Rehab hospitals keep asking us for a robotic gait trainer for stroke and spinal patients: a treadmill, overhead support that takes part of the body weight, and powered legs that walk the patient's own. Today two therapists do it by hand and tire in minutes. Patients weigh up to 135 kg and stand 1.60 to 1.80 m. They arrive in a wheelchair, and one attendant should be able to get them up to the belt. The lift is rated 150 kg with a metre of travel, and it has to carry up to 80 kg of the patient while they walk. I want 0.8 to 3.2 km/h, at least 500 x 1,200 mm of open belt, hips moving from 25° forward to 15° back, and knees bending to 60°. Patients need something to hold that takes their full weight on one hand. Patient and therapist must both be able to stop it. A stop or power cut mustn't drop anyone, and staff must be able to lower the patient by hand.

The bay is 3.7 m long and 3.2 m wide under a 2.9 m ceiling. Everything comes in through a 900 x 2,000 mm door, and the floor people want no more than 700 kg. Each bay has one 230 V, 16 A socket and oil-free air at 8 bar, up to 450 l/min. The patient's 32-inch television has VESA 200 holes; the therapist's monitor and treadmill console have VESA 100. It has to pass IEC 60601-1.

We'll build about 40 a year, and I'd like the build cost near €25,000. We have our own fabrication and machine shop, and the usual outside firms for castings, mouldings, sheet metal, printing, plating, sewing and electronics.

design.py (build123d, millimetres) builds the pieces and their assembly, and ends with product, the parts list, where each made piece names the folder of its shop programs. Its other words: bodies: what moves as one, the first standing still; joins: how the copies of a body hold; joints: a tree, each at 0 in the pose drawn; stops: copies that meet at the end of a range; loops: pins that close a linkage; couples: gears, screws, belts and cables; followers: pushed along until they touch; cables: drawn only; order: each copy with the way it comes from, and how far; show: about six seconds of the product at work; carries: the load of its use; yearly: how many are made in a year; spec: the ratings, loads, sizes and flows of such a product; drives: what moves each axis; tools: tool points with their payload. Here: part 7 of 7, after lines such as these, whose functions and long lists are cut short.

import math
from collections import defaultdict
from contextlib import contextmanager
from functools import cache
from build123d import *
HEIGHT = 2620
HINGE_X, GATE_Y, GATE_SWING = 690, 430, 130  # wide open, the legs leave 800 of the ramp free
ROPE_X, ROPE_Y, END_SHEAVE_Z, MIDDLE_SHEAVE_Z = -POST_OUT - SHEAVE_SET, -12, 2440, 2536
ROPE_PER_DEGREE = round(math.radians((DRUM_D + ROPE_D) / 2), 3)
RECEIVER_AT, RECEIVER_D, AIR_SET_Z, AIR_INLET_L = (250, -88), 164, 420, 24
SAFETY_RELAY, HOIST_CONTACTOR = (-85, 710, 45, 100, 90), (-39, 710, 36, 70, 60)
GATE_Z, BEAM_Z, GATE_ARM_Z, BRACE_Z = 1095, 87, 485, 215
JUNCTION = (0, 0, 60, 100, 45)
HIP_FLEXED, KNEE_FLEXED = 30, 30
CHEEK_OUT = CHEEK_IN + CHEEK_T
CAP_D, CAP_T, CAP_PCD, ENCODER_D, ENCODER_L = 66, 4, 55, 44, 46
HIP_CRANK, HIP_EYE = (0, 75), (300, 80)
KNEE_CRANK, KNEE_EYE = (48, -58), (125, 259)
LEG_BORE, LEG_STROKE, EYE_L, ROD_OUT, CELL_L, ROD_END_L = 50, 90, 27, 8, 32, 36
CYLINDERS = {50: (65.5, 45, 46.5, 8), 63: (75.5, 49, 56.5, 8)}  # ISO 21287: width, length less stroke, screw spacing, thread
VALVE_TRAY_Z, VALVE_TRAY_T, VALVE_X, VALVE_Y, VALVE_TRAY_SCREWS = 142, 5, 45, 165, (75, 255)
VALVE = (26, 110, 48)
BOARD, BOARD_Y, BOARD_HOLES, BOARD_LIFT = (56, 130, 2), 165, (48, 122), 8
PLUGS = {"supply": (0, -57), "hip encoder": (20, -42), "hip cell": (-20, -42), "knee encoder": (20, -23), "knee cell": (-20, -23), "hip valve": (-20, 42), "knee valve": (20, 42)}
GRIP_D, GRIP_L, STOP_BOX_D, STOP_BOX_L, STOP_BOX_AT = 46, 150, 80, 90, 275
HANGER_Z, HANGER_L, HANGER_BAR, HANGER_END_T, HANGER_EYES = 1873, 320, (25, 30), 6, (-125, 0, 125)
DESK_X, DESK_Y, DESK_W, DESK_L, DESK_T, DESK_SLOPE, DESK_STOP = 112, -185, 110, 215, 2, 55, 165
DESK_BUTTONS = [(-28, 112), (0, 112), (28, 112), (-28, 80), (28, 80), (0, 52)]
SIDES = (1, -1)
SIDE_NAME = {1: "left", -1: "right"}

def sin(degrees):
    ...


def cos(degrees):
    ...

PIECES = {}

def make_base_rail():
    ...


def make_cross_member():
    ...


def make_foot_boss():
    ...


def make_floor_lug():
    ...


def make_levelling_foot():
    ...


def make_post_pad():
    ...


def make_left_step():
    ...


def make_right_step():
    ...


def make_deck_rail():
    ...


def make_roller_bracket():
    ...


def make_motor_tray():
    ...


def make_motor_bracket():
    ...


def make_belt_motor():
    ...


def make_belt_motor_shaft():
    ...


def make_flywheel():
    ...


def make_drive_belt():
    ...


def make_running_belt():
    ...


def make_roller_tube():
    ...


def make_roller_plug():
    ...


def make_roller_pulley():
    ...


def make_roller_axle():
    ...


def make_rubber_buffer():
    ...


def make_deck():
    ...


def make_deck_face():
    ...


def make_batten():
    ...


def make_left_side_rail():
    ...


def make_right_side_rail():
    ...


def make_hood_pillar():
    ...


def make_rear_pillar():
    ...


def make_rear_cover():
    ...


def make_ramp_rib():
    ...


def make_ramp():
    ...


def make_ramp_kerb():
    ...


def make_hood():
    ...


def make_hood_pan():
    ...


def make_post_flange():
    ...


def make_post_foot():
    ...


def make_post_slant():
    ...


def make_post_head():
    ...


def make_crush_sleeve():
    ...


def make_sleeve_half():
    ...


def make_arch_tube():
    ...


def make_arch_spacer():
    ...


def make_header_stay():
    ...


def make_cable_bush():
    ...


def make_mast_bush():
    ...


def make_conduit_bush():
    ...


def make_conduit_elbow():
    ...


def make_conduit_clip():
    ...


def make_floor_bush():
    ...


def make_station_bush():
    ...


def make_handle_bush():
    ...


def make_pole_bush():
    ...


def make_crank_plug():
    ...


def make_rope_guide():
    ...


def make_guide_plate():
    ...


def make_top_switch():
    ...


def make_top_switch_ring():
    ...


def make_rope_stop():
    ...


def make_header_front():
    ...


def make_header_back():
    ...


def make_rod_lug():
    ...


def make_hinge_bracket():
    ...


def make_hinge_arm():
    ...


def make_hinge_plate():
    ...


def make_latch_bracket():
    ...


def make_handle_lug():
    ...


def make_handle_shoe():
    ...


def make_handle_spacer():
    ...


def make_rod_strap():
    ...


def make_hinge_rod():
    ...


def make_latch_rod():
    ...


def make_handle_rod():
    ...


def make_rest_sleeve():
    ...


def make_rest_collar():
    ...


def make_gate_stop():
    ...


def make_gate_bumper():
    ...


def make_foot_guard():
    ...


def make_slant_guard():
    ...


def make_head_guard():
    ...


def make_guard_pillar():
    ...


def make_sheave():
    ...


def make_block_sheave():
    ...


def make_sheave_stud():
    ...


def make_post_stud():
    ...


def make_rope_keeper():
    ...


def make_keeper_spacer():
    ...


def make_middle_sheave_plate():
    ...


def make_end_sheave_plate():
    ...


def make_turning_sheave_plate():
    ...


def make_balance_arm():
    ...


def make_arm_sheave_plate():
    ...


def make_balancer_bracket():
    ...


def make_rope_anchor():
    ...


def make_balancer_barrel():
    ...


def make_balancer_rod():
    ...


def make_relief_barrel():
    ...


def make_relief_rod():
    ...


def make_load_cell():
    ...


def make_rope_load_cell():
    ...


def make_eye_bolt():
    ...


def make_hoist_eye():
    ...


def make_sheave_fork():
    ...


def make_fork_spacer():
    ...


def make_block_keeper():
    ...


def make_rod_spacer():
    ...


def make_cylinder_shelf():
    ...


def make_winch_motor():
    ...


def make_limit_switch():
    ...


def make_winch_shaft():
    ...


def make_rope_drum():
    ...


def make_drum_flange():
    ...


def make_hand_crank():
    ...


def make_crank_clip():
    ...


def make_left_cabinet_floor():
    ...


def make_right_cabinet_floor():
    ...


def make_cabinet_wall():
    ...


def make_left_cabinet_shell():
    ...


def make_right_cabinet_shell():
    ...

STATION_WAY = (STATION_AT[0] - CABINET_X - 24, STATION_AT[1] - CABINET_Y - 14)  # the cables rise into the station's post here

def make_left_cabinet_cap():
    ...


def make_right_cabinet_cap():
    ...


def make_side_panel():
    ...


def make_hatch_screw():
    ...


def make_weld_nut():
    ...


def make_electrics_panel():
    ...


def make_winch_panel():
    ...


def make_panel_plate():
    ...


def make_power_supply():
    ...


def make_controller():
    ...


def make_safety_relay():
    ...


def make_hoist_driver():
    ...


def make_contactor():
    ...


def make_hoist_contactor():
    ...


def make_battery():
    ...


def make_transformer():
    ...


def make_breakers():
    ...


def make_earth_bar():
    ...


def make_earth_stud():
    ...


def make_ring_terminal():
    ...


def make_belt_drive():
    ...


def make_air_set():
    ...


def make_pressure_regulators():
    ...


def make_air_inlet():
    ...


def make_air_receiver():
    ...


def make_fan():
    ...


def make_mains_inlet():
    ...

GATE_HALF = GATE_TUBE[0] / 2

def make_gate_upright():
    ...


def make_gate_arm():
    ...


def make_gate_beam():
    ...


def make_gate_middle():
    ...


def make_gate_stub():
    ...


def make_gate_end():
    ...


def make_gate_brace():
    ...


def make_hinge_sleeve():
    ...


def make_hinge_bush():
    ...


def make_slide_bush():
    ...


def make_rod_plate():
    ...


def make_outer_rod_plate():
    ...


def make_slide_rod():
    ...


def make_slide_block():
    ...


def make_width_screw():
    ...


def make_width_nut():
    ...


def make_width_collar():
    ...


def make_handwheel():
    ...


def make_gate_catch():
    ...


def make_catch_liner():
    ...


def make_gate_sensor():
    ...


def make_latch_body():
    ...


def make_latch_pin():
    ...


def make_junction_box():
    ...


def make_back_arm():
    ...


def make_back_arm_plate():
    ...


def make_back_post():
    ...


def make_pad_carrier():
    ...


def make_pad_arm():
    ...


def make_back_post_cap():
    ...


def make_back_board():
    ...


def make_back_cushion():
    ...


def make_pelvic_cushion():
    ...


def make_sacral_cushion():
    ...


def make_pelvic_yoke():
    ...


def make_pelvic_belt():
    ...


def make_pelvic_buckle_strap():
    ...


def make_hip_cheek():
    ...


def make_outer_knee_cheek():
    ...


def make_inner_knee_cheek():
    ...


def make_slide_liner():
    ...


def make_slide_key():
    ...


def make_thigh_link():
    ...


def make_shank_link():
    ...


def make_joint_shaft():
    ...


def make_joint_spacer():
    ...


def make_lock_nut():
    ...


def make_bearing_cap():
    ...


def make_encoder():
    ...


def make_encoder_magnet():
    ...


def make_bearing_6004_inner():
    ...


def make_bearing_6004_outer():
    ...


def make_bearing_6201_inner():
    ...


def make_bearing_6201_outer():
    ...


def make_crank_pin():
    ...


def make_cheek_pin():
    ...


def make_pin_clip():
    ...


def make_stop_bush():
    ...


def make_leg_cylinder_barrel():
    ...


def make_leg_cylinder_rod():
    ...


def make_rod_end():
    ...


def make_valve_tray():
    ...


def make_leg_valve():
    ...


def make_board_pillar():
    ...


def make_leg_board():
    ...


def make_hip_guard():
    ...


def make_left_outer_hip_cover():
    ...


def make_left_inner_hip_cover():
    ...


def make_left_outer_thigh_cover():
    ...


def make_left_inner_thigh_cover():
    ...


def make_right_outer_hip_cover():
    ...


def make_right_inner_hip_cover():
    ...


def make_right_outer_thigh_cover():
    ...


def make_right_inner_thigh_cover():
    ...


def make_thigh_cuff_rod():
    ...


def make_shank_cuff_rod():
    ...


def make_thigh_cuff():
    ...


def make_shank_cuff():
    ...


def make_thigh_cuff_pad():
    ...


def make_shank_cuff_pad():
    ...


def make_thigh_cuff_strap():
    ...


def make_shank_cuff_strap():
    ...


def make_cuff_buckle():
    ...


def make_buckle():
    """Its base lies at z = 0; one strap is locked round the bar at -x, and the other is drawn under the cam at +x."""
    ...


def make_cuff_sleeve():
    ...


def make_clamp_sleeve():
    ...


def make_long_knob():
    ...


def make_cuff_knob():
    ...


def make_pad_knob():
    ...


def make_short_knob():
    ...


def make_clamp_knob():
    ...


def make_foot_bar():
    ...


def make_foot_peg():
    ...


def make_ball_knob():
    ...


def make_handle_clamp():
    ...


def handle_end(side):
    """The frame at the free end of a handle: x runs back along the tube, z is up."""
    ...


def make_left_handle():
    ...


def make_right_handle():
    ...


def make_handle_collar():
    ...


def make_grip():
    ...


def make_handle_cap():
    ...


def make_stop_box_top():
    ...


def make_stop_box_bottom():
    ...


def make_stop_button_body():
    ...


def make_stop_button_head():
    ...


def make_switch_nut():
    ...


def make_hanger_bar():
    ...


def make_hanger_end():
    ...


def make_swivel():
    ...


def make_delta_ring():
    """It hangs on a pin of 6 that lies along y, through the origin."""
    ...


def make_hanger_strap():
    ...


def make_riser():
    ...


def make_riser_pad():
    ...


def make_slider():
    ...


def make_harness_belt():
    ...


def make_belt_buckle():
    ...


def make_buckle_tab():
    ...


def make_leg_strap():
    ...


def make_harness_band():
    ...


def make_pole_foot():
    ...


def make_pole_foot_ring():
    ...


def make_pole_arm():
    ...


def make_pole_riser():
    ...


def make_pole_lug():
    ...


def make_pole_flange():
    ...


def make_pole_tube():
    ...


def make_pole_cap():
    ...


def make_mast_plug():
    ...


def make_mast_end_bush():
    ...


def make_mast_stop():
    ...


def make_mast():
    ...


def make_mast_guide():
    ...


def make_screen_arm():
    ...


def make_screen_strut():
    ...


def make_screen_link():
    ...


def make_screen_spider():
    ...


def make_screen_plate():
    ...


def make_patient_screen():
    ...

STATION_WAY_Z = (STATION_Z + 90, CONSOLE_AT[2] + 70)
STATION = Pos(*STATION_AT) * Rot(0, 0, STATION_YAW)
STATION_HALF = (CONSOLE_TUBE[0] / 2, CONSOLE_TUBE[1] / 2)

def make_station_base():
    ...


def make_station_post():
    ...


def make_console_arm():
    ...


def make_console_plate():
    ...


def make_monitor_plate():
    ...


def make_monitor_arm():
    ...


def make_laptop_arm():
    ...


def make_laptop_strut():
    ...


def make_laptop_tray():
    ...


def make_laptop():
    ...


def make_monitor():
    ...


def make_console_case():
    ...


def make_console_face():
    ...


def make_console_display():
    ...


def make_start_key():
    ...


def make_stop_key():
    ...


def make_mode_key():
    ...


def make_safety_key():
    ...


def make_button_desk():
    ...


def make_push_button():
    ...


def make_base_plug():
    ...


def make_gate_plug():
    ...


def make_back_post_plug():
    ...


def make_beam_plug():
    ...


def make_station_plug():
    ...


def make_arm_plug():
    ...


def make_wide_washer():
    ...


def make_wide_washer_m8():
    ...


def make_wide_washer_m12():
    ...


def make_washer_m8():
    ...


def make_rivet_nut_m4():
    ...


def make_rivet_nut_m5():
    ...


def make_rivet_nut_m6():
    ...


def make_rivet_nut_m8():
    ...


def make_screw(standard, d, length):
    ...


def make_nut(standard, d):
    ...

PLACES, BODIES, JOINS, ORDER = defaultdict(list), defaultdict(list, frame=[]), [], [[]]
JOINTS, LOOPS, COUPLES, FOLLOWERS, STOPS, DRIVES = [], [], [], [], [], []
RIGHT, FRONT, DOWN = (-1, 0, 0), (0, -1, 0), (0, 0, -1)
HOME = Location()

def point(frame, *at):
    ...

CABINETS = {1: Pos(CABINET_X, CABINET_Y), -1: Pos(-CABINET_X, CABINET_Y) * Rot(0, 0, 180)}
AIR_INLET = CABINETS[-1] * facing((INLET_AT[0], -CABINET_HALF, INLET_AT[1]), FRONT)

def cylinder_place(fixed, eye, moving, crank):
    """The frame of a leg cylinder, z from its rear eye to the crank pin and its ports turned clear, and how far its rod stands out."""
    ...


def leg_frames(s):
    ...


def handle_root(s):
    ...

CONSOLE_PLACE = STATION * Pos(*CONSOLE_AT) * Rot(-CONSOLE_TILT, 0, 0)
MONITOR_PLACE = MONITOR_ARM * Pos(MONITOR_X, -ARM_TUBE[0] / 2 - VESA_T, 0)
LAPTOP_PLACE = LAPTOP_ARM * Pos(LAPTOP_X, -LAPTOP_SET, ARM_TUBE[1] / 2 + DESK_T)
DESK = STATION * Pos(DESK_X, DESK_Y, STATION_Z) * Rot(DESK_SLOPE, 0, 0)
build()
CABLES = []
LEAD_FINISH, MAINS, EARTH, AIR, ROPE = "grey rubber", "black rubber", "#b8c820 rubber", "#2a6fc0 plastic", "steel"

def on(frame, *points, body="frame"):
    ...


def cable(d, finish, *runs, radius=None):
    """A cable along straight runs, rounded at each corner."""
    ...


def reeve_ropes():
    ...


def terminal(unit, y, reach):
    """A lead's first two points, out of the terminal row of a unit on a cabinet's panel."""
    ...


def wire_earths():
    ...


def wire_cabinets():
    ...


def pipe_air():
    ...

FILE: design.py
def wire_station():
    rise, (desk, shaft) = [(*STATION_WAY, 720), (*STATION_WAY, 875)], STATION_WAY_Z
    back = STATION_HALF[1] + 30

    def up_the_post(start, k, z):
        inside = [(x + 6 * cos(60 * k), y + 6 * sin(60 * k), level) for x, y, level in rise]
        return on(CABINETS[1], *start, (165, -150, 625 + 6 * k), (70, -150, 640 + 6 * k), *inside) + on(STATION, (5.5 * cos(60 * k), -6, z + 5.5 * sin(60 * k)), (5.5 * cos(60 * k), back, z + 5.5 * sin(60 * k)))

    def start(k):
        return (130, 20 + 8 * k, 575), (130, 20 + 8 * k, 625 + 6 * k), (165, -20, 625 + 6 * k)

    cable(5, MAINS, up_the_post(start(0), 0, shaft), on(STATION, (-90, back, shaft)), on(CONSOLE_PLACE, (0, 60, 85), (0, 0, 85)))
    key = (*terminal(SAFETY_RELAY, -13, 200), (200, -125, 660))  # the console's safety key
    cable(4, MAINS, up_the_post(key, 5, shaft), on(STATION, (-100, back, shaft - 8)), on(CONSOLE_PLACE, (-15, 60, 85), (-15, 0, 85)))
    cable(5, MAINS, up_the_post(start(1), 1, shaft), on(MONITOR_PLACE, (-110, 70, -30), (-110, 0, -30)))
    cable(5, MAINS, up_the_post(start(2), 3, desk), on(LAPTOP_PLACE, (-120, 160, 20), (-120, 50, 8), (-120, 0, 8)))
    buttons = on(DESK, (0, DESK_STOP, -70), (0, DESK_STOP, -27))
    cable(5, MAINS, up_the_post((*terminal(SAFETY_RELAY, -8, 214), (214, SAFETY_RELAY[0] - 8, 625)), 2, desk), on(STATION, (90, back, desk)), buttons)
    splice = (30, DESK_STOP - 25, -55)
    cable(5, MAINS, up_the_post(start(4), 4, desk), on(STATION, (110, back, desk - 8)), on(DESK, (30, DESK_STOP + 20, -70), splice))
    for x, y in DESK_BUTTONS:
        cable(2, LEAD_FINISH, on(DESK, (x, y, -22), (x, y, -40), (30, DESK_STOP - 40, -48), splice))


def wire_leg(s):
    side = SIDE_NAME[s]
    hip, thigh, knee, shank = leg_frames(s)

    def housing(*points):
        return on(hip, *[(s * x, y, z) for x, y, z in points], body=f"{side} hip housing")

    def plug(name, lift):
        (x, y), z = PLUGS[name], VALVE_TRAY_Z + VALVE_TRAY_T + BOARD_LIFT + BOARD[2]
        return on(hip, (x, BOARD_Y + y, z + lift), (x, BOARD_Y + y, z), body=f"{side} hip housing")

    def cylinder(name, fixed, eye, moving, crank):
        line, out = cylinder_place(fixed, eye, moving, crank)
        length = EYE_L + CYLINDERS[LEG_BORE][1] + LEG_STROKE
        ports = [line * Pos(0, CYLINDERS[LEG_BORE][0] / 2 + 4, z) for z in (length - 8, EYE_L + 8)]
        return ports, line * Pos(0, 0, length + ROD_OUT + out + CELL_L / 2)

    front, rear, low = VALVE_Y - VALVE[1] / 2, VALVE_Y + VALVE[1] / 2, VALVE_TRAY_Z + 18
    box = GATE_Y + GATE_HALF + 25
    for d, finish, x, z, inside in ((8, AIR, -49, -25, housing((-49, 160, 10), (-44, 253, 70), (-44, 253, 180), (-44, rear, 180))), (6, MAINS, -39, -38, housing((-39, 160, 10), (-37, 76, 60), (-37, 76, 190)) + plug("supply", 33))):
        cable(d, finish, on(HOME, (s * JUNCTION[2] / 2, box, GATE_Z + z), (s * 150, box, GATE_Z + z), (s * 190, 290, GATE_Z + z), body="gate"), housing((x - 40, 260, -120), (x, 160, -120)), inside, radius=5 * d)
    cable(8, AIR, housing((-VALVE_X, 190, 195), (-VALVE_X, 190, 225), (VALVE_X, 190, 225), (VALVE_X, 190, 195)))
    ports, cell = cylinder("hip", hip, HIP_EYE, thigh, HIP_CRANK)
    cable(6, AIR, housing((-47, front, low), (-47, 89, low), (-47, 89, 116)), on(ports[0], (-s * 6.5, 0, 0), body=f"{side} hip barrel"))
    cable(6, AIR, housing((-47, rear, low), (-47, 241, low), (-47, 241, 116)), on(ports[1], (-s * 6.5, 0, 0), body=f"{side} hip barrel"))
    cable(4, LEAD_FINISH, on(cell, (-s * 13, 0, 0), (-s * 50, 0, 0), body=f"{side} hip rod"), housing((-47, 76, 130), (-47, 76, 200)), plug("hip cell", 43))
    cable(4, LEAD_FINISH, housing((45, ENCODER_D / 2, 0), (45, 60, 5), (49, 80, 80), (49, 80, 200)), plug("hip encoder", 43))
    ports, cell = cylinder("knee", knee, KNEE_EYE, shank, KNEE_CRANK)
    for port, x in zip(ports, (38, 46)):
        cable(6, AIR, housing((x, front, low + 4), (x, 90, low + 4), (x, 90, 40), (x, 165, 10), (x, 165, -170)), on(port, (0, 90, 0), (0, 4, 0), body=f"{side} knee barrel"), radius=35)
    root = s * (CHEEK_OUT + CAP_T + 2.5)  # the encoder's lead leaves by its flange, within the thigh cover's open back
    encoder = on(knee, (s * 60, 150, 130), (s * 22, 120, 0), (root, 42, 0), (root, ENCODER_D / 2, 0), body=f"{side} lower thigh")
    for name, x, end in (("knee encoder", 44, encoder), ("knee cell", 38, on(cell, (0, 160, -40), (0, 90, 0), (0, 13, 0), body=f"{side} knee rod"))):
        cable(4, LEAD_FINISH, plug(name, 50)[::-1], housing((x, 75, 206), (x, 75, 30), (x + 2, 155, -5), (x + 2, 155, -200)), end, radius=30)
    for name, x in (("hip valve", -VALVE_X), ("knee valve", VALVE_X)):
        cable(4, LEAD_FINISH, housing((x, 212, 195), (x, 212, 218)), plug(name, 61))


reeve_ropes()
wire_cabinets()
wire_earths()
pipe_air()
wire_station()
for s in SIDES:
    wire_leg(s)

if __name__ == "__main__":
    assembly = Compound(children=[
        *[place * make_base_rail() for place in PLACES["Base rail"]],  # Base rail
        *[place * make_cross_member() for place in PLACES["Cross member"]],  # Cross member
        *[place * make_deck_rail() for place in PLACES["Deck rail"]],  # Deck rail
        *[place * make_motor_tray() for place in PLACES["Motor tray"]],  # Motor tray
        *[place * make_roller_bracket() for place in PLACES["Roller bracket"]],  # Roller bracket
        *[place * make_hood_pillar() for place in PLACES["Hood pillar"]],  # Hood pillar
        *[place * make_rear_pillar() for place in PLACES["Rear pillar"]],  # Rear pillar
        *[place * make_post_pad() for place in PLACES["Post pad"]],  # Post pad
        *[place * make_rivet_nut_m8() for place in PLACES["Rivet nut M8"]],  # Rivet nut M8
        *[place * make_left_cabinet_floor() for place in PLACES["Left cabinet floor"]],  # Left cabinet floor
        *[place * make_floor_lug() for place in PLACES["Floor lug"]],  # Floor lug
        *[place * make_screw("ISO4762", 8, 25) for place in PLACES["Cap screw M8x25"]],  # Cap screw M8x25
        *[place * make_right_cabinet_floor() for place in PLACES["Right cabinet floor"]],  # Right cabinet floor
        *[place * make_foot_boss() for place in PLACES["Foot boss"]],  # Foot boss
        *[place * make_pole_foot() for place in PLACES["Pole foot"]],  # Pole foot
        *[place * make_pole_foot_ring() for place in PLACES["Pole foot ring"]],  # Pole foot ring
        *[place * make_pole_arm() for place in PLACES["Pole arm"]],  # Pole arm
        *[place * make_pole_riser() for place in PLACES["Pole riser"]],  # Pole riser
        *[place * make_pole_lug() for place in PLACES["Pole lug"]],  # Pole lug
        *[place * make_earth_stud() for place in PLACES["Earth stud"]],  # Earth stud
        *[place * make_ring_terminal() for place in PLACES["Ring terminal"]],  # Ring terminal
        *[place * make_nut("ISO7040", 5) for place in PLACES["Nyloc nut M5"]],  # Nyloc nut M5
        *[place * make_rivet_nut_m6() for place in PLACES["Rivet nut M6"]],  # Rivet nut M6
        *[place * make_base_plug() for place in PLACES["Base plug"]],  # Base plug
        *[place * make_floor_bush() for place in PLACES["Floor bush"]],  # Floor bush
        *[place * make_levelling_foot() for place in PLACES["Levelling foot"]],  # Levelling foot
        *[place * make_nut("ISO4032", 16) for place in PLACES["Nut M16"]],  # Nut M16
        *[place * make_rubber_buffer() for place in PLACES["Rubber buffer"]],  # Rubber buffer
        *[place * make_deck() for place in PLACES["Deck"]],  # Deck
        *[place * make_deck_face() for place in PLACES["Deck face"]],  # Deck face
        *[place * make_roller_tube() for place in PLACES["Roller tube"]],  # Roller tube
        *[place * make_roller_plug() for place in PLACES["Roller plug"]],  # Roller plug
        *[place * make_roller_pulley() for place in PLACES["Roller pulley"]],  # Roller pulley
        *[place * make_bearing_6004_inner() for place in PLACES["Bearing 6004 inner"]],  # Bearing 6004 inner
        *[place * make_bearing_6004_outer() for place in PLACES["Bearing 6004 outer"]],  # Bearing 6004 outer
        *[place * make_roller_axle() for place in PLACES["Roller axle"]],  # Roller axle
        *[place * make_joint_spacer() for place in PLACES["Joint spacer"]],  # Joint spacer
        *[place * make_screw("ISO4762", 8, 35) for place in PLACES["Cap screw M8x35"]],  # Cap screw M8x35
        *[place * make_running_belt() for place in PLACES["Running belt"]],  # Running belt
        *[place * make_motor_bracket() for place in PLACES["Motor bracket"]],  # Motor bracket
        *[place * make_belt_motor() for place in PLACES["Belt motor"]],  # Belt motor
        *[place * make_belt_motor_shaft() for place in PLACES["Belt motor shaft"]],  # Belt motor shaft
        *[place * make_screw("ISO4762", 6, 20) for place in PLACES["Cap screw M6x20"]],  # Cap screw M6x20
        *[place * make_flywheel() for place in PLACES["Flywheel"]],  # Flywheel
        *[place * make_screw("ISO4026", 5, 10) for place in PLACES["Set screw M5x10"]],  # Set screw M5x10
        *[place * make_washer_m8() for place in PLACES["Washer M8"]],  # Washer M8
        *[place * make_screw("ISO7380", 8, 16) for place in PLACES["Button screw M8x16"]],  # Button screw M8x16
        *[place * make_drive_belt() for place in PLACES["Drive belt"]],  # Drive belt
        *[place * make_belt_drive() for place in PLACES["Belt drive"]],  # Belt drive
        *[place * make_screw("ISO4762", 5, 8) for place in PLACES["Cap screw M5x8"]],  # Cap screw M5x8
        *[place * make_hood_pan() for place in PLACES["Hood pan"]],  # Hood pan

        *[place * make_wide_washer() for place in PLACES["Wide washer"]],  # Wide washer
        *[place * make_screw("ISO7380", 6, 20) for place in PLACES["Button screw M6x20"]],  # Button screw M6x20
        *[place * make_left_step() for place in PLACES["Left step"]],  # Left step
        *[place * make_batten() for place in PLACES["Batten"]],  # Batten
        *[place * make_left_side_rail() for place in PLACES["Left side rail"]],  # Left side rail
        *[place * make_right_step() for place in PLACES["Right step"]],  # Right step
        *[place * make_right_side_rail() for place in PLACES["Right side rail"]],  # Right side rail
        *[place * make_screw("ISO7380", 8, 35) for place in PLACES["Button screw M8x35"]],  # Button screw M8x35
        *[place * make_hood() for place in PLACES["Hood"]],  # Hood
        *[place * make_screw("ISO7380", 6, 12) for place in PLACES["Button screw M6x12"]],  # Button screw M6x12
        *[place * make_rear_cover() for place in PLACES["Rear cover"]],  # Rear cover
        *[place * make_screw("ISO7380", 6, 16) for place in PLACES["Button screw M6x16"]],  # Button screw M6x16
        *[place * make_ramp() for place in PLACES["Ramp"]],  # Ramp
        *[place * make_ramp_rib() for place in PLACES["Ramp rib"]],  # Ramp rib
        *[place * make_ramp_kerb() for place in PLACES["Ramp kerb"]],  # Ramp kerb
        *[place * make_post_flange() for place in PLACES["Post flange"]],  # Post flange
        *[place * make_post_foot() for place in PLACES["Post foot"]],  # Post foot
        *[place * make_post_slant() for place in PLACES["Post slant"]],  # Post slant
        *[place * make_post_head() for place in PLACES["Post head"]],  # Post head
        *[place * make_rod_lug() for place in PLACES["Rod lug"]],  # Rod lug
        *[place * make_handle_lug() for place in PLACES["Handle lug"]],  # Handle lug
        *[place * make_handle_shoe() for place in PLACES["Handle shoe"]],  # Handle shoe
        *[place * make_crush_sleeve() for place in PLACES["Crush sleeve"]],  # Crush sleeve
        *[place * make_rod_strap() for place in PLACES["Rod strap"]],  # Rod strap
        *[place * make_gate_stop() for place in PLACES["Gate stop"]],  # Gate stop
        *[place * make_cable_bush() for place in PLACES["Cable bush"]],  # Cable bush
        *[place * make_gate_bumper() for place in PLACES["Gate bumper"]],  # Gate bumper
        *[place * make_screw("ISO4762", 12, 25) for place in PLACES["Cap screw M12x25"]],  # Cap screw M12x25
        *[place * make_latch_bracket() for place in PLACES["Latch bracket"]],  # Latch bracket
        *[place * make_post_stud() for place in PLACES["Post stud"]],  # Post stud
        *[place * make_guard_pillar() for place in PLACES["Guard pillar"]],  # Guard pillar
        *[place * make_sheave() for place in PLACES["Sheave"]],  # Sheave
        *[place * make_bearing_6201_inner() for place in PLACES["Bearing 6201 inner"]],  # Bearing 6201 inner
        *[place * make_bearing_6201_outer() for place in PLACES["Bearing 6201 outer"]],  # Bearing 6201 outer
        *[place * make_keeper_spacer() for place in PLACES["Keeper spacer"]],  # Keeper spacer
        *[place * make_rope_keeper() for place in PLACES["Rope keeper"]],  # Rope keeper
        *[place * make_screw("ISO4762", 12, 35) for place in PLACES["Cap screw M12x35"]],  # Cap screw M12x35
        *[place * make_arch_tube() for place in PLACES["Arch tube"]],  # Arch tube
        *[place * make_arch_spacer() for place in PLACES["Arch spacer"]],  # Arch spacer
        *[place * make_middle_sheave_plate() for place in PLACES["Middle sheave plate"]],  # Middle sheave plate
        *[place * make_sheave_stud() for place in PLACES["Sheave stud"]],  # Sheave stud
        *[place * make_guide_plate() for place in PLACES["Guide plate"]],  # Guide plate
        *[place * make_end_sheave_plate() for place in PLACES["End sheave plate"]],  # End sheave plate
        *[place * make_balance_arm() for place in PLACES["Balance arm"]],  # Balance arm
        *[place * make_arm_sheave_plate() for place in PLACES["Arm sheave plate"]],  # Arm sheave plate
        *[place * make_turning_sheave_plate() for place in PLACES["Turning sheave plate"]],  # Turning sheave plate
        *[place * make_balancer_bracket() for place in PLACES["Balancer bracket"]],  # Balancer bracket
        *[place * make_rope_anchor() for place in PLACES["Rope anchor"]],  # Rope anchor
        *[place * make_beam_plug() for place in PLACES["Beam plug"]],  # Beam plug
        *[place * make_rope_guide() for place in PLACES["Rope guide"]],  # Rope guide
        *[place * make_screw("ISO4762", 6, 35) for place in PLACES["Cap screw M6x35"]],  # Cap screw M6x35
        *[place * make_top_switch() for place in PLACES["Top switch"]],  # Top switch
        *[place * make_top_switch_ring() for place in PLACES["Top switch ring"]],  # Top switch ring
        *[place * make_balancer_barrel() for place in PLACES["Balancer barrel"]],  # Balancer barrel
        *[place * make_balancer_rod() for place in PLACES["Balancer rod"]],  # Balancer rod
        *[place * make_rod_spacer() for place in PLACES["Rod spacer"]],  # Rod spacer
        *[place * make_sheave_fork() for place in PLACES["Sheave fork"]],  # Sheave fork
        *[place * make_screw("ISO4762", 10, 45) for place in PLACES["Cap screw M10x45"]],  # Cap screw M10x45
        *[place * make_block_sheave() for place in PLACES["Block sheave"]],  # Block sheave
        *[place * make_fork_spacer() for place in PLACES["Fork spacer"]],  # Fork spacer
        *[place * make_block_keeper() for place in PLACES["Block keeper"]],  # Block keeper
        *[place * make_screw("ISO4762", 12, 65) for place in PLACES["Cap screw M12x65"]],  # Cap screw M12x65
        *[place * make_nut("ISO7040", 12) for place in PLACES["Nyloc nut M12"]],  # Nyloc nut M12
        *[place * make_rivet_nut_m4() for place in PLACES["Rivet nut M4"]],  # Rivet nut M4
        *[place * make_header_front() for place in PLACES["Header front"]],  # Header front
        *[place * make_header_stay() for place in PLACES["Header stay"]],  # Header stay
        *[place * make_screw("ISO7380", 4, 10) for place in PLACES["Button screw M4x10"]],  # Button screw M4x10
        *[place * make_header_back() for place in PLACES["Header back"]],  # Header back
        *[place * make_sleeve_half() for place in PLACES["Sleeve half"]],  # Sleeve half
        *[place * make_screw("ISO4762", 10, 75) for place in PLACES["Cap screw M10x75"]],  # Cap screw M10x75
        *[place * make_nut("ISO7040", 10) for place in PLACES["Nyloc nut M10"]],  # Nyloc nut M10
        *[place * make_cabinet_wall() for place in PLACES["Cabinet wall"]],  # Cabinet wall
        *[place * make_conduit_elbow() for place in PLACES["Conduit elbow"]],  # Conduit elbow
        *[place * make_rivet_nut_m5() for place in PLACES["Rivet nut M5"]],  # Rivet nut M5
        *[place * make_screw("ISO7380", 8, 12) for place in PLACES["Button screw M8x12"]],  # Button screw M8x12
        *[place * make_electrics_panel() for place in PLACES["Electrics panel"]],  # Electrics panel
        *[place * make_panel_plate() for place in PLACES["Panel plate"]],  # Panel plate
        *[place * make_power_supply() for place in PLACES["Power supply"]],  # Power supply
        *[place * make_controller() for place in PLACES["Controller"]],  # Controller
        *[place * make_safety_relay() for place in PLACES["Safety relay"]],  # Safety relay
        *[place * make_hoist_contactor() for place in PLACES["Hoist contactor"]],  # Hoist contactor
        *[place * make_hoist_driver() for place in PLACES["Hoist driver"]],  # Hoist driver
        *[place * make_contactor() for place in PLACES["Contactor"]],  # Contactor
        *[place * make_battery() for place in PLACES["Battery"]],  # Battery
        *[place * make_transformer() for place in PLACES["Transformer"]],  # Transformer
        *[place * make_breakers() for place in PLACES["Breakers"]],  # Breakers
        *[place * make_earth_bar() for place in PLACES["Earth bar"]],  # Earth bar
        *[place * make_screw("ISO4762", 8, 16) for place in PLACES["Cap screw M8x16"]],  # Cap screw M8x16
        *[place * make_left_cabinet_shell() for place in PLACES["Left cabinet shell"]],  # Left cabinet shell
        *[place * make_weld_nut() for place in PLACES["Weld nut"]],  # Weld nut
        *[place * make_fan() for place in PLACES["Fan"]],  # Fan
        *[place * make_screw("TAPPING", 5.5, 13) for place in PLACES["Tapping screw 5.5x13"]],  # Tapping screw 5.5x13
        *[place * make_screw("ISO7380", 5, 12) for place in PLACES["Button screw M5x12"]],  # Button screw M5x12
        *[place * make_side_panel() for place in PLACES["Side panel"]],  # Side panel
        *[place * make_hatch_screw() for place in PLACES["Hatch screw"]],  # Hatch screw
        *[place * make_left_cabinet_cap() for place in PLACES["Left cabinet cap"]],  # Left cabinet cap
        *[place * make_mains_inlet() for place in PLACES["Mains inlet"]],  # Mains inlet
        *[place * make_conduit_bush() for place in PLACES["Conduit bush"]],  # Conduit bush
        *[place * make_winch_panel() for place in PLACES["Winch panel"]],  # Winch panel
        *[place * make_cylinder_shelf() for place in PLACES["Cylinder shelf"]],  # Cylinder shelf
        *[place * make_relief_barrel() for place in PLACES["Relief barrel"]],  # Relief barrel
        *[place * make_relief_rod() for place in PLACES["Relief rod"]],  # Relief rod
        *[place * make_rope_load_cell() for place in PLACES["Rope load cell"]],  # Rope load cell
        *[place * make_screw("ISO4762", 10, 20) for place in PLACES["Cap screw M10x20"]],  # Cap screw M10x20
        *[place * make_winch_motor() for place in PLACES["Winch motor"]],  # Winch motor
        *[place * make_winch_shaft() for place in PLACES["Winch shaft"]],  # Winch shaft
        *[place * make_screw("ISO4762", 8, 20) for place in PLACES["Cap screw M8x20"]],  # Cap screw M8x20
        *[place * make_limit_switch() for place in PLACES["Limit switch"]],  # Limit switch
        *[place * make_rope_drum() for place in PLACES["Rope drum"]],  # Rope drum
        *[place * make_drum_flange() for place in PLACES["Drum flange"]],  # Drum flange
        *[place * make_screw("ISO4026", 8, 16) for place in PLACES["Set screw M8x16"]],  # Set screw M8x16
        *[place * make_air_set() for place in PLACES["Air set"]],  # Air set
        *[place * make_pressure_regulators() for place in PLACES["Pressure regulators"]],  # Pressure regulators
        *[place * make_air_receiver() for place in PLACES["Air receiver"]],  # Air receiver
        *[place * make_right_cabinet_shell() for place in PLACES["Right cabinet shell"]],  # Right cabinet shell
        *[place * make_air_inlet() for place in PLACES["Air inlet"]],  # Air inlet
        *[place * make_switch_nut() for place in PLACES["Switch nut"]],  # Switch nut
        *[place * make_crank_clip() for place in PLACES["Crank clip"]],  # Crank clip
        *[place * make_screw("TAPPING", 4.2, 13) for place in PLACES["Tapping screw 4.2x13"]],  # Tapping screw 4.2x13
        *[place * make_right_cabinet_cap() for place in PLACES["Right cabinet cap"]],  # Right cabinet cap
        *[place * make_wide_washer_m8() for place in PLACES["Wide washer M8"]],  # Wide washer M8
        *[place * make_crank_plug() for place in PLACES["Crank plug"]],  # Crank plug
        *[place * make_hand_crank() for place in PLACES["Hand crank"]],  # Hand crank
        *[place * make_foot_guard() for place in PLACES["Foot guard"]],  # Foot guard
        *[place * make_slant_guard() for place in PLACES["Slant guard"]],  # Slant guard
        *[place * make_head_guard() for place in PLACES["Head guard"]],  # Head guard
        *[place * make_gate_upright() for place in PLACES["Gate upright"]],  # Gate upright
        *[place * make_gate_beam() for place in PLACES["Gate beam"]],  # Gate beam
        *[place * make_gate_arm() for place in PLACES["Gate arm"]],  # Gate arm
        *[place * make_gate_middle() for place in PLACES["Gate middle"]],  # Gate middle
        *[place * make_gate_end() for place in PLACES["Gate end"]],  # Gate end
        *[place * make_gate_stub() for place in PLACES["Gate stub"]],  # Gate stub
        *[place * make_gate_brace() for place in PLACES["Gate brace"]],  # Gate brace
        *[place * make_hinge_sleeve() for place in PLACES["Hinge sleeve"]],  # Hinge sleeve
        *[place * make_rod_plate() for place in PLACES["Rod plate"]],  # Rod plate
        *[place * make_outer_rod_plate() for place in PLACES["Outer rod plate"]],  # Outer rod plate
        *[place * make_back_arm() for place in PLACES["Back arm"]],  # Back arm
        *[place * make_back_arm_plate() for place in PLACES["Back arm plate"]],  # Back arm plate
        *[place * make_hinge_bush() for place in PLACES["Hinge bush"]],  # Hinge bush
        *[place * make_gate_plug() for place in PLACES["Gate plug"]],  # Gate plug
        *[place * make_gate_catch() for place in PLACES["Gate catch"]],  # Gate catch
        *[place * make_catch_liner() for place in PLACES["Catch liner"]],  # Catch liner
        *[place * make_latch_body() for place in PLACES["Latch body"]],  # Latch body
        *[place * make_latch_pin() for place in PLACES["Latch pin"]],  # Latch pin
        *[place * make_gate_sensor() for place in PLACES["Gate sensor"]],  # Gate sensor
        *[place * make_junction_box() for place in PLACES["Junction box"]],  # Junction box
        *[place * make_screw("ISO4762", 5, 12) for place in PLACES["Cap screw M5x12"]],  # Cap screw M5x12
        *[place * make_conduit_clip() for place in PLACES["Conduit clip"]],  # Conduit clip
        *[place * make_hinge_rod() for place in PLACES["Hinge rod"]],  # Hinge rod
        *[place * make_rest_sleeve() for place in PLACES["Rest sleeve"]],  # Rest sleeve
        *[place * make_rest_collar() for place in PLACES["Rest collar"]],  # Rest collar
        *[place * make_screw("ISO4762", 10, 30) for place in PLACES["Cap screw M10x30"]],  # Cap screw M10x30
        *[place * make_hinge_arm() for place in PLACES["Hinge arm"]],  # Hinge arm
        *[place * make_hinge_bracket() for place in PLACES["Hinge bracket"]],  # Hinge bracket
        *[place * make_hinge_plate() for place in PLACES["Hinge plate"]],  # Hinge plate
        *[place * make_screw("ISO4762", 10, 70) for place in PLACES["Cap screw M10x70"]],  # Cap screw M10x70
        *[place * make_wide_washer_m12() for place in PLACES["Wide washer M12"]],  # Wide washer M12
        *[place * make_latch_rod() for place in PLACES["Latch rod"]],  # Latch rod
        *[place * make_back_post() for place in PLACES["Back post"]],  # Back post
        *[place * make_back_post_cap() for place in PLACES["Back post cap"]],  # Back post cap
        *[place * make_back_post_plug() for place in PLACES["Back post plug"]],  # Back post plug
        *[place * make_eye_bolt() for place in PLACES["Eye bolt"]],  # Eye bolt
        *[place * make_screw("ISO4762", 8, 12) for place in PLACES["Cap screw M8x12"]],  # Cap screw M8x12
        *[place * make_pad_carrier() for place in PLACES["Pad carrier"]],  # Pad carrier
        *[place * make_pad_arm() for place in PLACES["Pad arm"]],  # Pad arm
        *[place * make_pelvic_yoke() for place in PLACES["Pelvic yoke"]],  # Pelvic yoke
        *[place * make_sacral_cushion() for place in PLACES["Sacral cushion"]],  # Sacral cushion
        *[place * make_buckle() for place in PLACES["Buckle"]],  # Buckle
        *[place * make_pelvic_belt() for place in PLACES["Pelvic belt"]],  # Pelvic belt
        *[place * make_nut("ISO7040", 6) for place in PLACES["Nyloc nut M6"]],  # Nyloc nut M6
        *[place * make_pelvic_cushion() for place in PLACES["Pelvic cushion"]],  # Pelvic cushion
        *[place * make_pelvic_buckle_strap() for place in PLACES["Pelvic buckle strap"]],  # Pelvic buckle strap
        *[place * make_back_board() for place in PLACES["Back board"]],  # Back board
        *[place * make_screw("ISO7380", 8, 20) for place in PLACES["Button screw M8x20"]],  # Button screw M8x20
        *[place * make_back_cushion() for place in PLACES["Back cushion"]],  # Back cushion
        *[place * make_pad_knob() for place in PLACES["Pad knob"]],  # Pad knob
        *[place * make_shank_link() for place in PLACES["Shank link"]],  # Shank link
        *[place * make_leg_cylinder_barrel() for place in PLACES["Leg cylinder barrel"]],  # Leg cylinder barrel
        *[place * make_leg_cylinder_rod() for place in PLACES["Leg cylinder rod"]],  # Leg cylinder rod
        *[place * make_load_cell() for place in PLACES["Load cell"]],  # Load cell
        *[place * make_rod_end() for place in PLACES["Rod end"]],  # Rod end
        *[place * make_nut("ISO4035", 10) for place in PLACES["Thin nut M10"]],  # Thin nut M10
        *[place * make_crank_pin() for place in PLACES["Crank pin"]],  # Crank pin
        *[place * make_pin_clip() for place in PLACES["Pin clip"]],  # Pin clip
        *[place * make_inner_knee_cheek() for place in PLACES["Inner knee cheek"]],  # Inner knee cheek
        *[place * make_joint_shaft() for place in PLACES["Joint shaft"]],  # Joint shaft
        *[place * make_cheek_pin() for place in PLACES["Cheek pin"]],  # Cheek pin
        *[place * make_stop_bush() for place in PLACES["Stop bush"]],  # Stop bush
        *[place * make_slide_liner() for place in PLACES["Slide liner"]],  # Slide liner
        *[place * make_thigh_link() for place in PLACES["Thigh link"]],  # Thigh link
        *[place * make_slide_key() for place in PLACES["Slide key"]],  # Slide key
        *[place * make_outer_knee_cheek() for place in PLACES["Outer knee cheek"]],  # Outer knee cheek
        *[place * make_lock_nut() for place in PLACES["Lock nut"]],  # Lock nut
        *[place * make_encoder_magnet() for place in PLACES["Encoder magnet"]],  # Encoder magnet
        *[place * make_bearing_cap() for place in PLACES["Bearing cap"]],  # Bearing cap
        *[place * make_screw("ISO4762", 4, 12) for place in PLACES["Cap screw M4x12"]],  # Cap screw M4x12
        *[place * make_encoder() for place in PLACES["Encoder"]],  # Encoder
        *[place * make_hip_cheek() for place in PLACES["Hip cheek"]],  # Hip cheek
        *[place * make_slide_block() for place in PLACES["Slide block"]],  # Slide block
        *[place * make_slide_bush() for place in PLACES["Slide bush"]],  # Slide bush
        *[place * make_width_nut() for place in PLACES["Width nut"]],  # Width nut
        *[place * make_screw("ISO4762", 6, 70) for place in PLACES["Cap screw M6x70"]],  # Cap screw M6x70
        *[place * make_valve_tray() for place in PLACES["Valve tray"]],  # Valve tray
        *[place * make_leg_valve() for place in PLACES["Leg valve"]],  # Leg valve
        *[place * make_board_pillar() for place in PLACES["Board pillar"]],  # Board pillar
        *[place * make_leg_board() for place in PLACES["Leg board"]],  # Leg board
        *[place * make_screw("ISO4762", 3, 6) for place in PLACES["Cap screw M3x6"]],  # Cap screw M3x6
        *[place * make_left_outer_thigh_cover() for place in PLACES["Left outer thigh cover"]],  # Left outer thigh cover
        *[place * make_screw("ISO4762", 5, 16) for place in PLACES["Cap screw M5x16"]],  # Cap screw M5x16
        *[place * make_left_outer_hip_cover() for place in PLACES["Left outer hip cover"]],  # Left outer hip cover
        *[place * make_hip_guard() for place in PLACES["Hip guard"]],  # Hip guard
        *[place * make_left_inner_thigh_cover() for place in PLACES["Left inner thigh cover"]],  # Left inner thigh cover
        *[place * make_left_inner_hip_cover() for place in PLACES["Left inner hip cover"]],  # Left inner hip cover
        *[place * make_clamp_sleeve() for place in PLACES["Clamp sleeve"]],  # Clamp sleeve
        *[place * make_long_knob() for place in PLACES["Long knob"]],  # Long knob
        *[place * make_foot_bar() for place in PLACES["Foot bar"]],  # Foot bar
        *[place * make_screw("ISO4762", 6, 25) for place in PLACES["Cap screw M6x25"]],  # Cap screw M6x25
        *[place * make_ball_knob() for place in PLACES["Ball knob"]],  # Ball knob
        *[place * make_foot_peg() for place in PLACES["Foot peg"]],  # Foot peg
        *[place * make_thigh_cuff() for place in PLACES["Thigh cuff"]],  # Thigh cuff
        *[place * make_thigh_cuff_rod() for place in PLACES["Thigh cuff rod"]],  # Thigh cuff rod
        *[place * make_screw("ISO4762", 5, 25) for place in PLACES["Cap screw M5x25"]],  # Cap screw M5x25
        *[place * make_cuff_buckle() for place in PLACES["Cuff buckle"]],  # Cuff buckle
        *[place * make_thigh_cuff_strap() for place in PLACES["Thigh cuff strap"]],  # Thigh cuff strap
        *[place * make_thigh_cuff_pad() for place in PLACES["Thigh cuff pad"]],  # Thigh cuff pad
        *[place * make_cuff_sleeve() for place in PLACES["Cuff sleeve"]],  # Cuff sleeve
        *[place * make_cuff_knob() for place in PLACES["Cuff knob"]],  # Cuff knob
        *[place * make_shank_cuff() for place in PLACES["Shank cuff"]],  # Shank cuff
        *[place * make_shank_cuff_rod() for place in PLACES["Shank cuff rod"]],  # Shank cuff rod
        *[place * make_screw("ISO4762", 5, 20) for place in PLACES["Cap screw M5x20"]],  # Cap screw M5x20
        *[place * make_shank_cuff_strap() for place in PLACES["Shank cuff strap"]],  # Shank cuff strap
        *[place * make_shank_cuff_pad() for place in PLACES["Shank cuff pad"]],  # Shank cuff pad
        *[place * make_clamp_knob() for place in PLACES["Clamp knob"]],  # Clamp knob
        *[place * make_slide_rod() for place in PLACES["Slide rod"]],  # Slide rod
        *[place * make_width_collar() for place in PLACES["Width collar"]],  # Width collar
        *[place * make_width_screw() for place in PLACES["Width screw"]],  # Width screw
        *[place * make_handwheel() for place in PLACES["Handwheel"]],  # Handwheel
        *[place * make_screw("ISO4026", 6, 6) for place in PLACES["Set screw M6x6"]],  # Set screw M6x6
        *[place * make_right_outer_thigh_cover() for place in PLACES["Right outer thigh cover"]],  # Right outer thigh cover
        *[place * make_right_outer_hip_cover() for place in PLACES["Right outer hip cover"]],  # Right outer hip cover
        *[place * make_right_inner_thigh_cover() for place in PLACES["Right inner thigh cover"]],  # Right inner thigh cover
        *[place * make_right_inner_hip_cover() for place in PLACES["Right inner hip cover"]],  # Right inner hip cover
        *[place * make_handle_rod() for place in PLACES["Handle rod"]],  # Handle rod
        *[place * make_handle_spacer() for place in PLACES["Handle spacer"]],  # Handle spacer
        *[place * make_handle_clamp() for place in PLACES["Handle clamp"]],  # Handle clamp
        *[place * make_screw("ISO4762", 6, 12) for place in PLACES["Cap screw M6x12"]],  # Cap screw M6x12
        *[place * make_screw("ISO4762", 8, 30) for place in PLACES["Cap screw M8x30"]],  # Cap screw M8x30
        *[place * make_left_handle() for place in PLACES["Left handle"]],  # Left handle
        *[place * make_grip() for place in PLACES["Grip"]],  # Grip
        *[place * make_handle_cap() for place in PLACES["Handle cap"]],  # Handle cap
        *[place * make_handle_collar() for place in PLACES["Handle collar"]],  # Handle collar
        *[place * make_screw("ISO4762", 10, 60) for place in PLACES["Cap screw M10x60"]],  # Cap screw M10x60
        *[place * make_handle_bush() for place in PLACES["Handle bush"]],  # Handle bush
        *[place * make_right_handle() for place in PLACES["Right handle"]],  # Right handle
        *[place * make_stop_box_top() for place in PLACES["Stop box top"]],  # Stop box top
        *[place * make_stop_button_body() for place in PLACES["Stop button body"]],  # Stop button body
        *[place * make_stop_button_head() for place in PLACES["Stop button head"]],  # Stop button head
        *[place * make_stop_box_bottom() for place in PLACES["Stop box bottom"]],  # Stop box bottom
        *[place * make_screw("TAPPING", 4.2, 25) for place in PLACES["Tapping screw 4.2x25"]],  # Tapping screw 4.2x25
        *[place * make_station_base() for place in PLACES["Station base"]],  # Station base
        *[place * make_station_post() for place in PLACES["Station post"]],  # Station post
        *[place * make_button_desk() for place in PLACES["Button desk"]],  # Button desk
        *[place * make_console_arm() for place in PLACES["Console arm"]],  # Console arm
        *[place * make_console_plate() for place in PLACES["Console plate"]],  # Console plate
        *[place * make_monitor_arm() for place in PLACES["Monitor arm"]],  # Monitor arm
        *[place * make_monitor_plate() for place in PLACES["Monitor plate"]],  # Monitor plate
        *[place * make_laptop_arm() for place in PLACES["Laptop arm"]],  # Laptop arm
        *[place * make_laptop_strut() for place in PLACES["Laptop strut"]],  # Laptop strut
        *[place * make_laptop_tray() for place in PLACES["Laptop tray"]],  # Laptop tray
        *[place * make_arm_plug() for place in PLACES["Arm plug"]],  # Arm plug
        *[place * make_station_plug() for place in PLACES["Station plug"]],  # Station plug
        *[place * make_station_bush() for place in PLACES["Station bush"]],  # Station bush
        *[place * make_push_button() for place in PLACES["Push button"]],  # Push button
        *[place * make_console_case() for place in PLACES["Console case"]],  # Console case
        *[place * make_console_face() for place in PLACES["Console face"]],  # Console face
        *[place * make_console_display() for place in PLACES["Console display"]],  # Console display
        *[place * make_safety_key() for place in PLACES["Safety key"]],  # Safety key
        *[place * make_start_key() for place in PLACES["Start key"]],  # Start key
        *[place * make_stop_key() for place in PLACES["Stop key"]],  # Stop key
        *[place * make_mode_key() for place in PLACES["Mode key"]],  # Mode key
        *[place * make_monitor() for place in PLACES["Monitor"]],  # Monitor
        *[place * make_laptop() for place in PLACES["Laptop"]],  # Laptop

        *[place * make_hanger_bar() for place in PLACES["Hanger bar"]],  # Hanger bar
        *[place * make_hanger_end() for place in PLACES["Hanger end"]],  # Hanger end
        *[place * make_hoist_eye() for place in PLACES["Hoist eye"]],  # Hoist eye
        *[place * make_swivel() for place in PLACES["Swivel"]],  # Swivel
        *[place * make_delta_ring() for place in PLACES["Delta ring"]],  # Delta ring
        *[place * make_slider() for place in PLACES["Slider"]],  # Slider
        *[place * make_hanger_strap() for place in PLACES["Hanger strap"]],  # Hanger strap
        *[place * make_riser() for place in PLACES["Riser"]],  # Riser
        *[place * make_riser_pad() for place in PLACES["Riser pad"]],  # Riser pad
        *[place * make_harness_band() for place in PLACES["Harness band"]],  # Harness band
        *[place * make_buckle_tab() for place in PLACES["Buckle tab"]],  # Buckle tab
        *[place * make_leg_strap() for place in PLACES["Leg strap"]],  # Leg strap
        *[place * make_belt_buckle() for place in PLACES["Belt buckle"]],  # Belt buckle
        *[place * make_harness_belt() for place in PLACES["Harness belt"]],  # Harness belt
        *[place * make_rope_stop() for place in PLACES["Rope stop"]],  # Rope stop
        *[place * make_pole_flange() for place in PLACES["Pole flange"]],  # Pole flange
        *[place * make_pole_tube() for place in PLACES["Pole tube"]],  # Pole tube
        *[place * make_pole_bush() for place in PLACES["Pole bush"]],  # Pole bush
        *[place * make_mast_stop() for place in PLACES["Mast stop"]],  # Mast stop
        *[place * make_mast() for place in PLACES["Mast"]],  # Mast
        *[place * make_mast_guide() for place in PLACES["Mast guide"]],  # Mast guide
        *[place * make_pole_cap() for place in PLACES["Pole cap"]],  # Pole cap
        *[place * make_mast_plug() for place in PLACES["Mast plug"]],  # Mast plug
        *[place * make_mast_end_bush() for place in PLACES["Mast end bush"]],  # Mast end bush
        *[place * make_mast_bush() for place in PLACES["Mast bush"]],  # Mast bush
        *[place * make_screw("ISO7380", 5, 16) for place in PLACES["Button screw M5x16"]],  # Button screw M5x16
        *[place * make_short_knob() for place in PLACES["Short knob"]],  # Short knob
        *[place * make_screen_arm() for place in PLACES["Screen arm"]],  # Screen arm
        *[place * make_screen_strut() for place in PLACES["Screen strut"]],  # Screen strut
        *[place * make_screen_link() for place in PLACES["Screen link"]],  # Screen link
        *[place * make_screen_spider() for place in PLACES["Screen spider"]],  # Screen spider
        *[place * make_screen_plate() for place in PLACES["Screen plate"]],  # Screen plate
        *[place * make_screw("ISO7380", 8, 55) for place in PLACES["Button screw M8x55"]],  # Button screw M8x55
        *[place * make_patient_screen() for place in PLACES["Patient screen"]],  # Patient screen
    ])

GAIT = [(22, 5), (2, 12), (-15, 30), (12, 58)]  # hip and knee at heel strike, mid-stance, toe-off and mid-swing
LIFT, BOB, BELT_STEP = 190, 15, 330  # hips 920 over the belt; the body rises at each mid-stance; degrees of the roller in a quarter stride


def gait(phase):
    """The pose at a quarter of a stride; the right leg is half a stride behind the left."""
    rise = LIFT + BOB * (phase % 2)
    move = {"belt": BELT_STEP * phase, "winch": -rise / ROPE_PER_DEGREE, "gate.slide": rise}
    for side, lag in (("left", 0), ("right", 2)):
        hip, knee = GAIT[(phase + lag) % len(GAIT)]
        move |= {f"{side} hip": hip - HIP_FLEXED, f"{side} knee": knee - KNEE_FLEXED}
    return move


product = {
    "name": "Robotic gait trainer",
    "yearly": 40,
    "pieces": PIECES,
    "bodies": dict(BODIES),
    "joins": JOINS,
    "joints": JOINTS,
    "stops": STOPS,
    "loops": LOOPS,
    "couples": COUPLES,
    "followers": FOLLOWERS,
    "drives": DRIVES,
    "tools": [{"on": "Hanger bar-1", "at": [0, ROPE_Y, HANGER_Z], "payload_kg": 150}],
    "cables": CABLES,
    "order": ORDER[0],
    "show": [{"move": gait(0), "seconds": 1.7}, *[{"move": gait(phase), "seconds": 0.6, "steady": True} for phase in range(1, 9)]],
    "carries": [{"on": ["Deck-1"], "newtons": 1350}, {"on": ["Hanger bar-1"], "newtons": 1500}],
    "spec": {
        "grams": 620000,
        "size": [None, None, HEIGHT],
        "volts": 230,
        "watts": 1530,
        "flows": [{"of": "air", "bar": 8, "in": point(AIR_INLET, 0, 0, 26), "out": point(AIR_INLET, 0, 0, 2 - AIR_INLET_L), "bore": 7}],
        "loads": [{"on": "Right handle-1", "newtons": 1350, "way": list(DOWN), "at": point(handle_root(-1) * handle_end(-1), GRIP_L / 2, 0, 0)}],
        "mates": [["Screen plate-1", "VESA 200"], ["Monitor plate-1", "VESA 100"], ["Console plate-1", "VESA 100"]],
    },
}
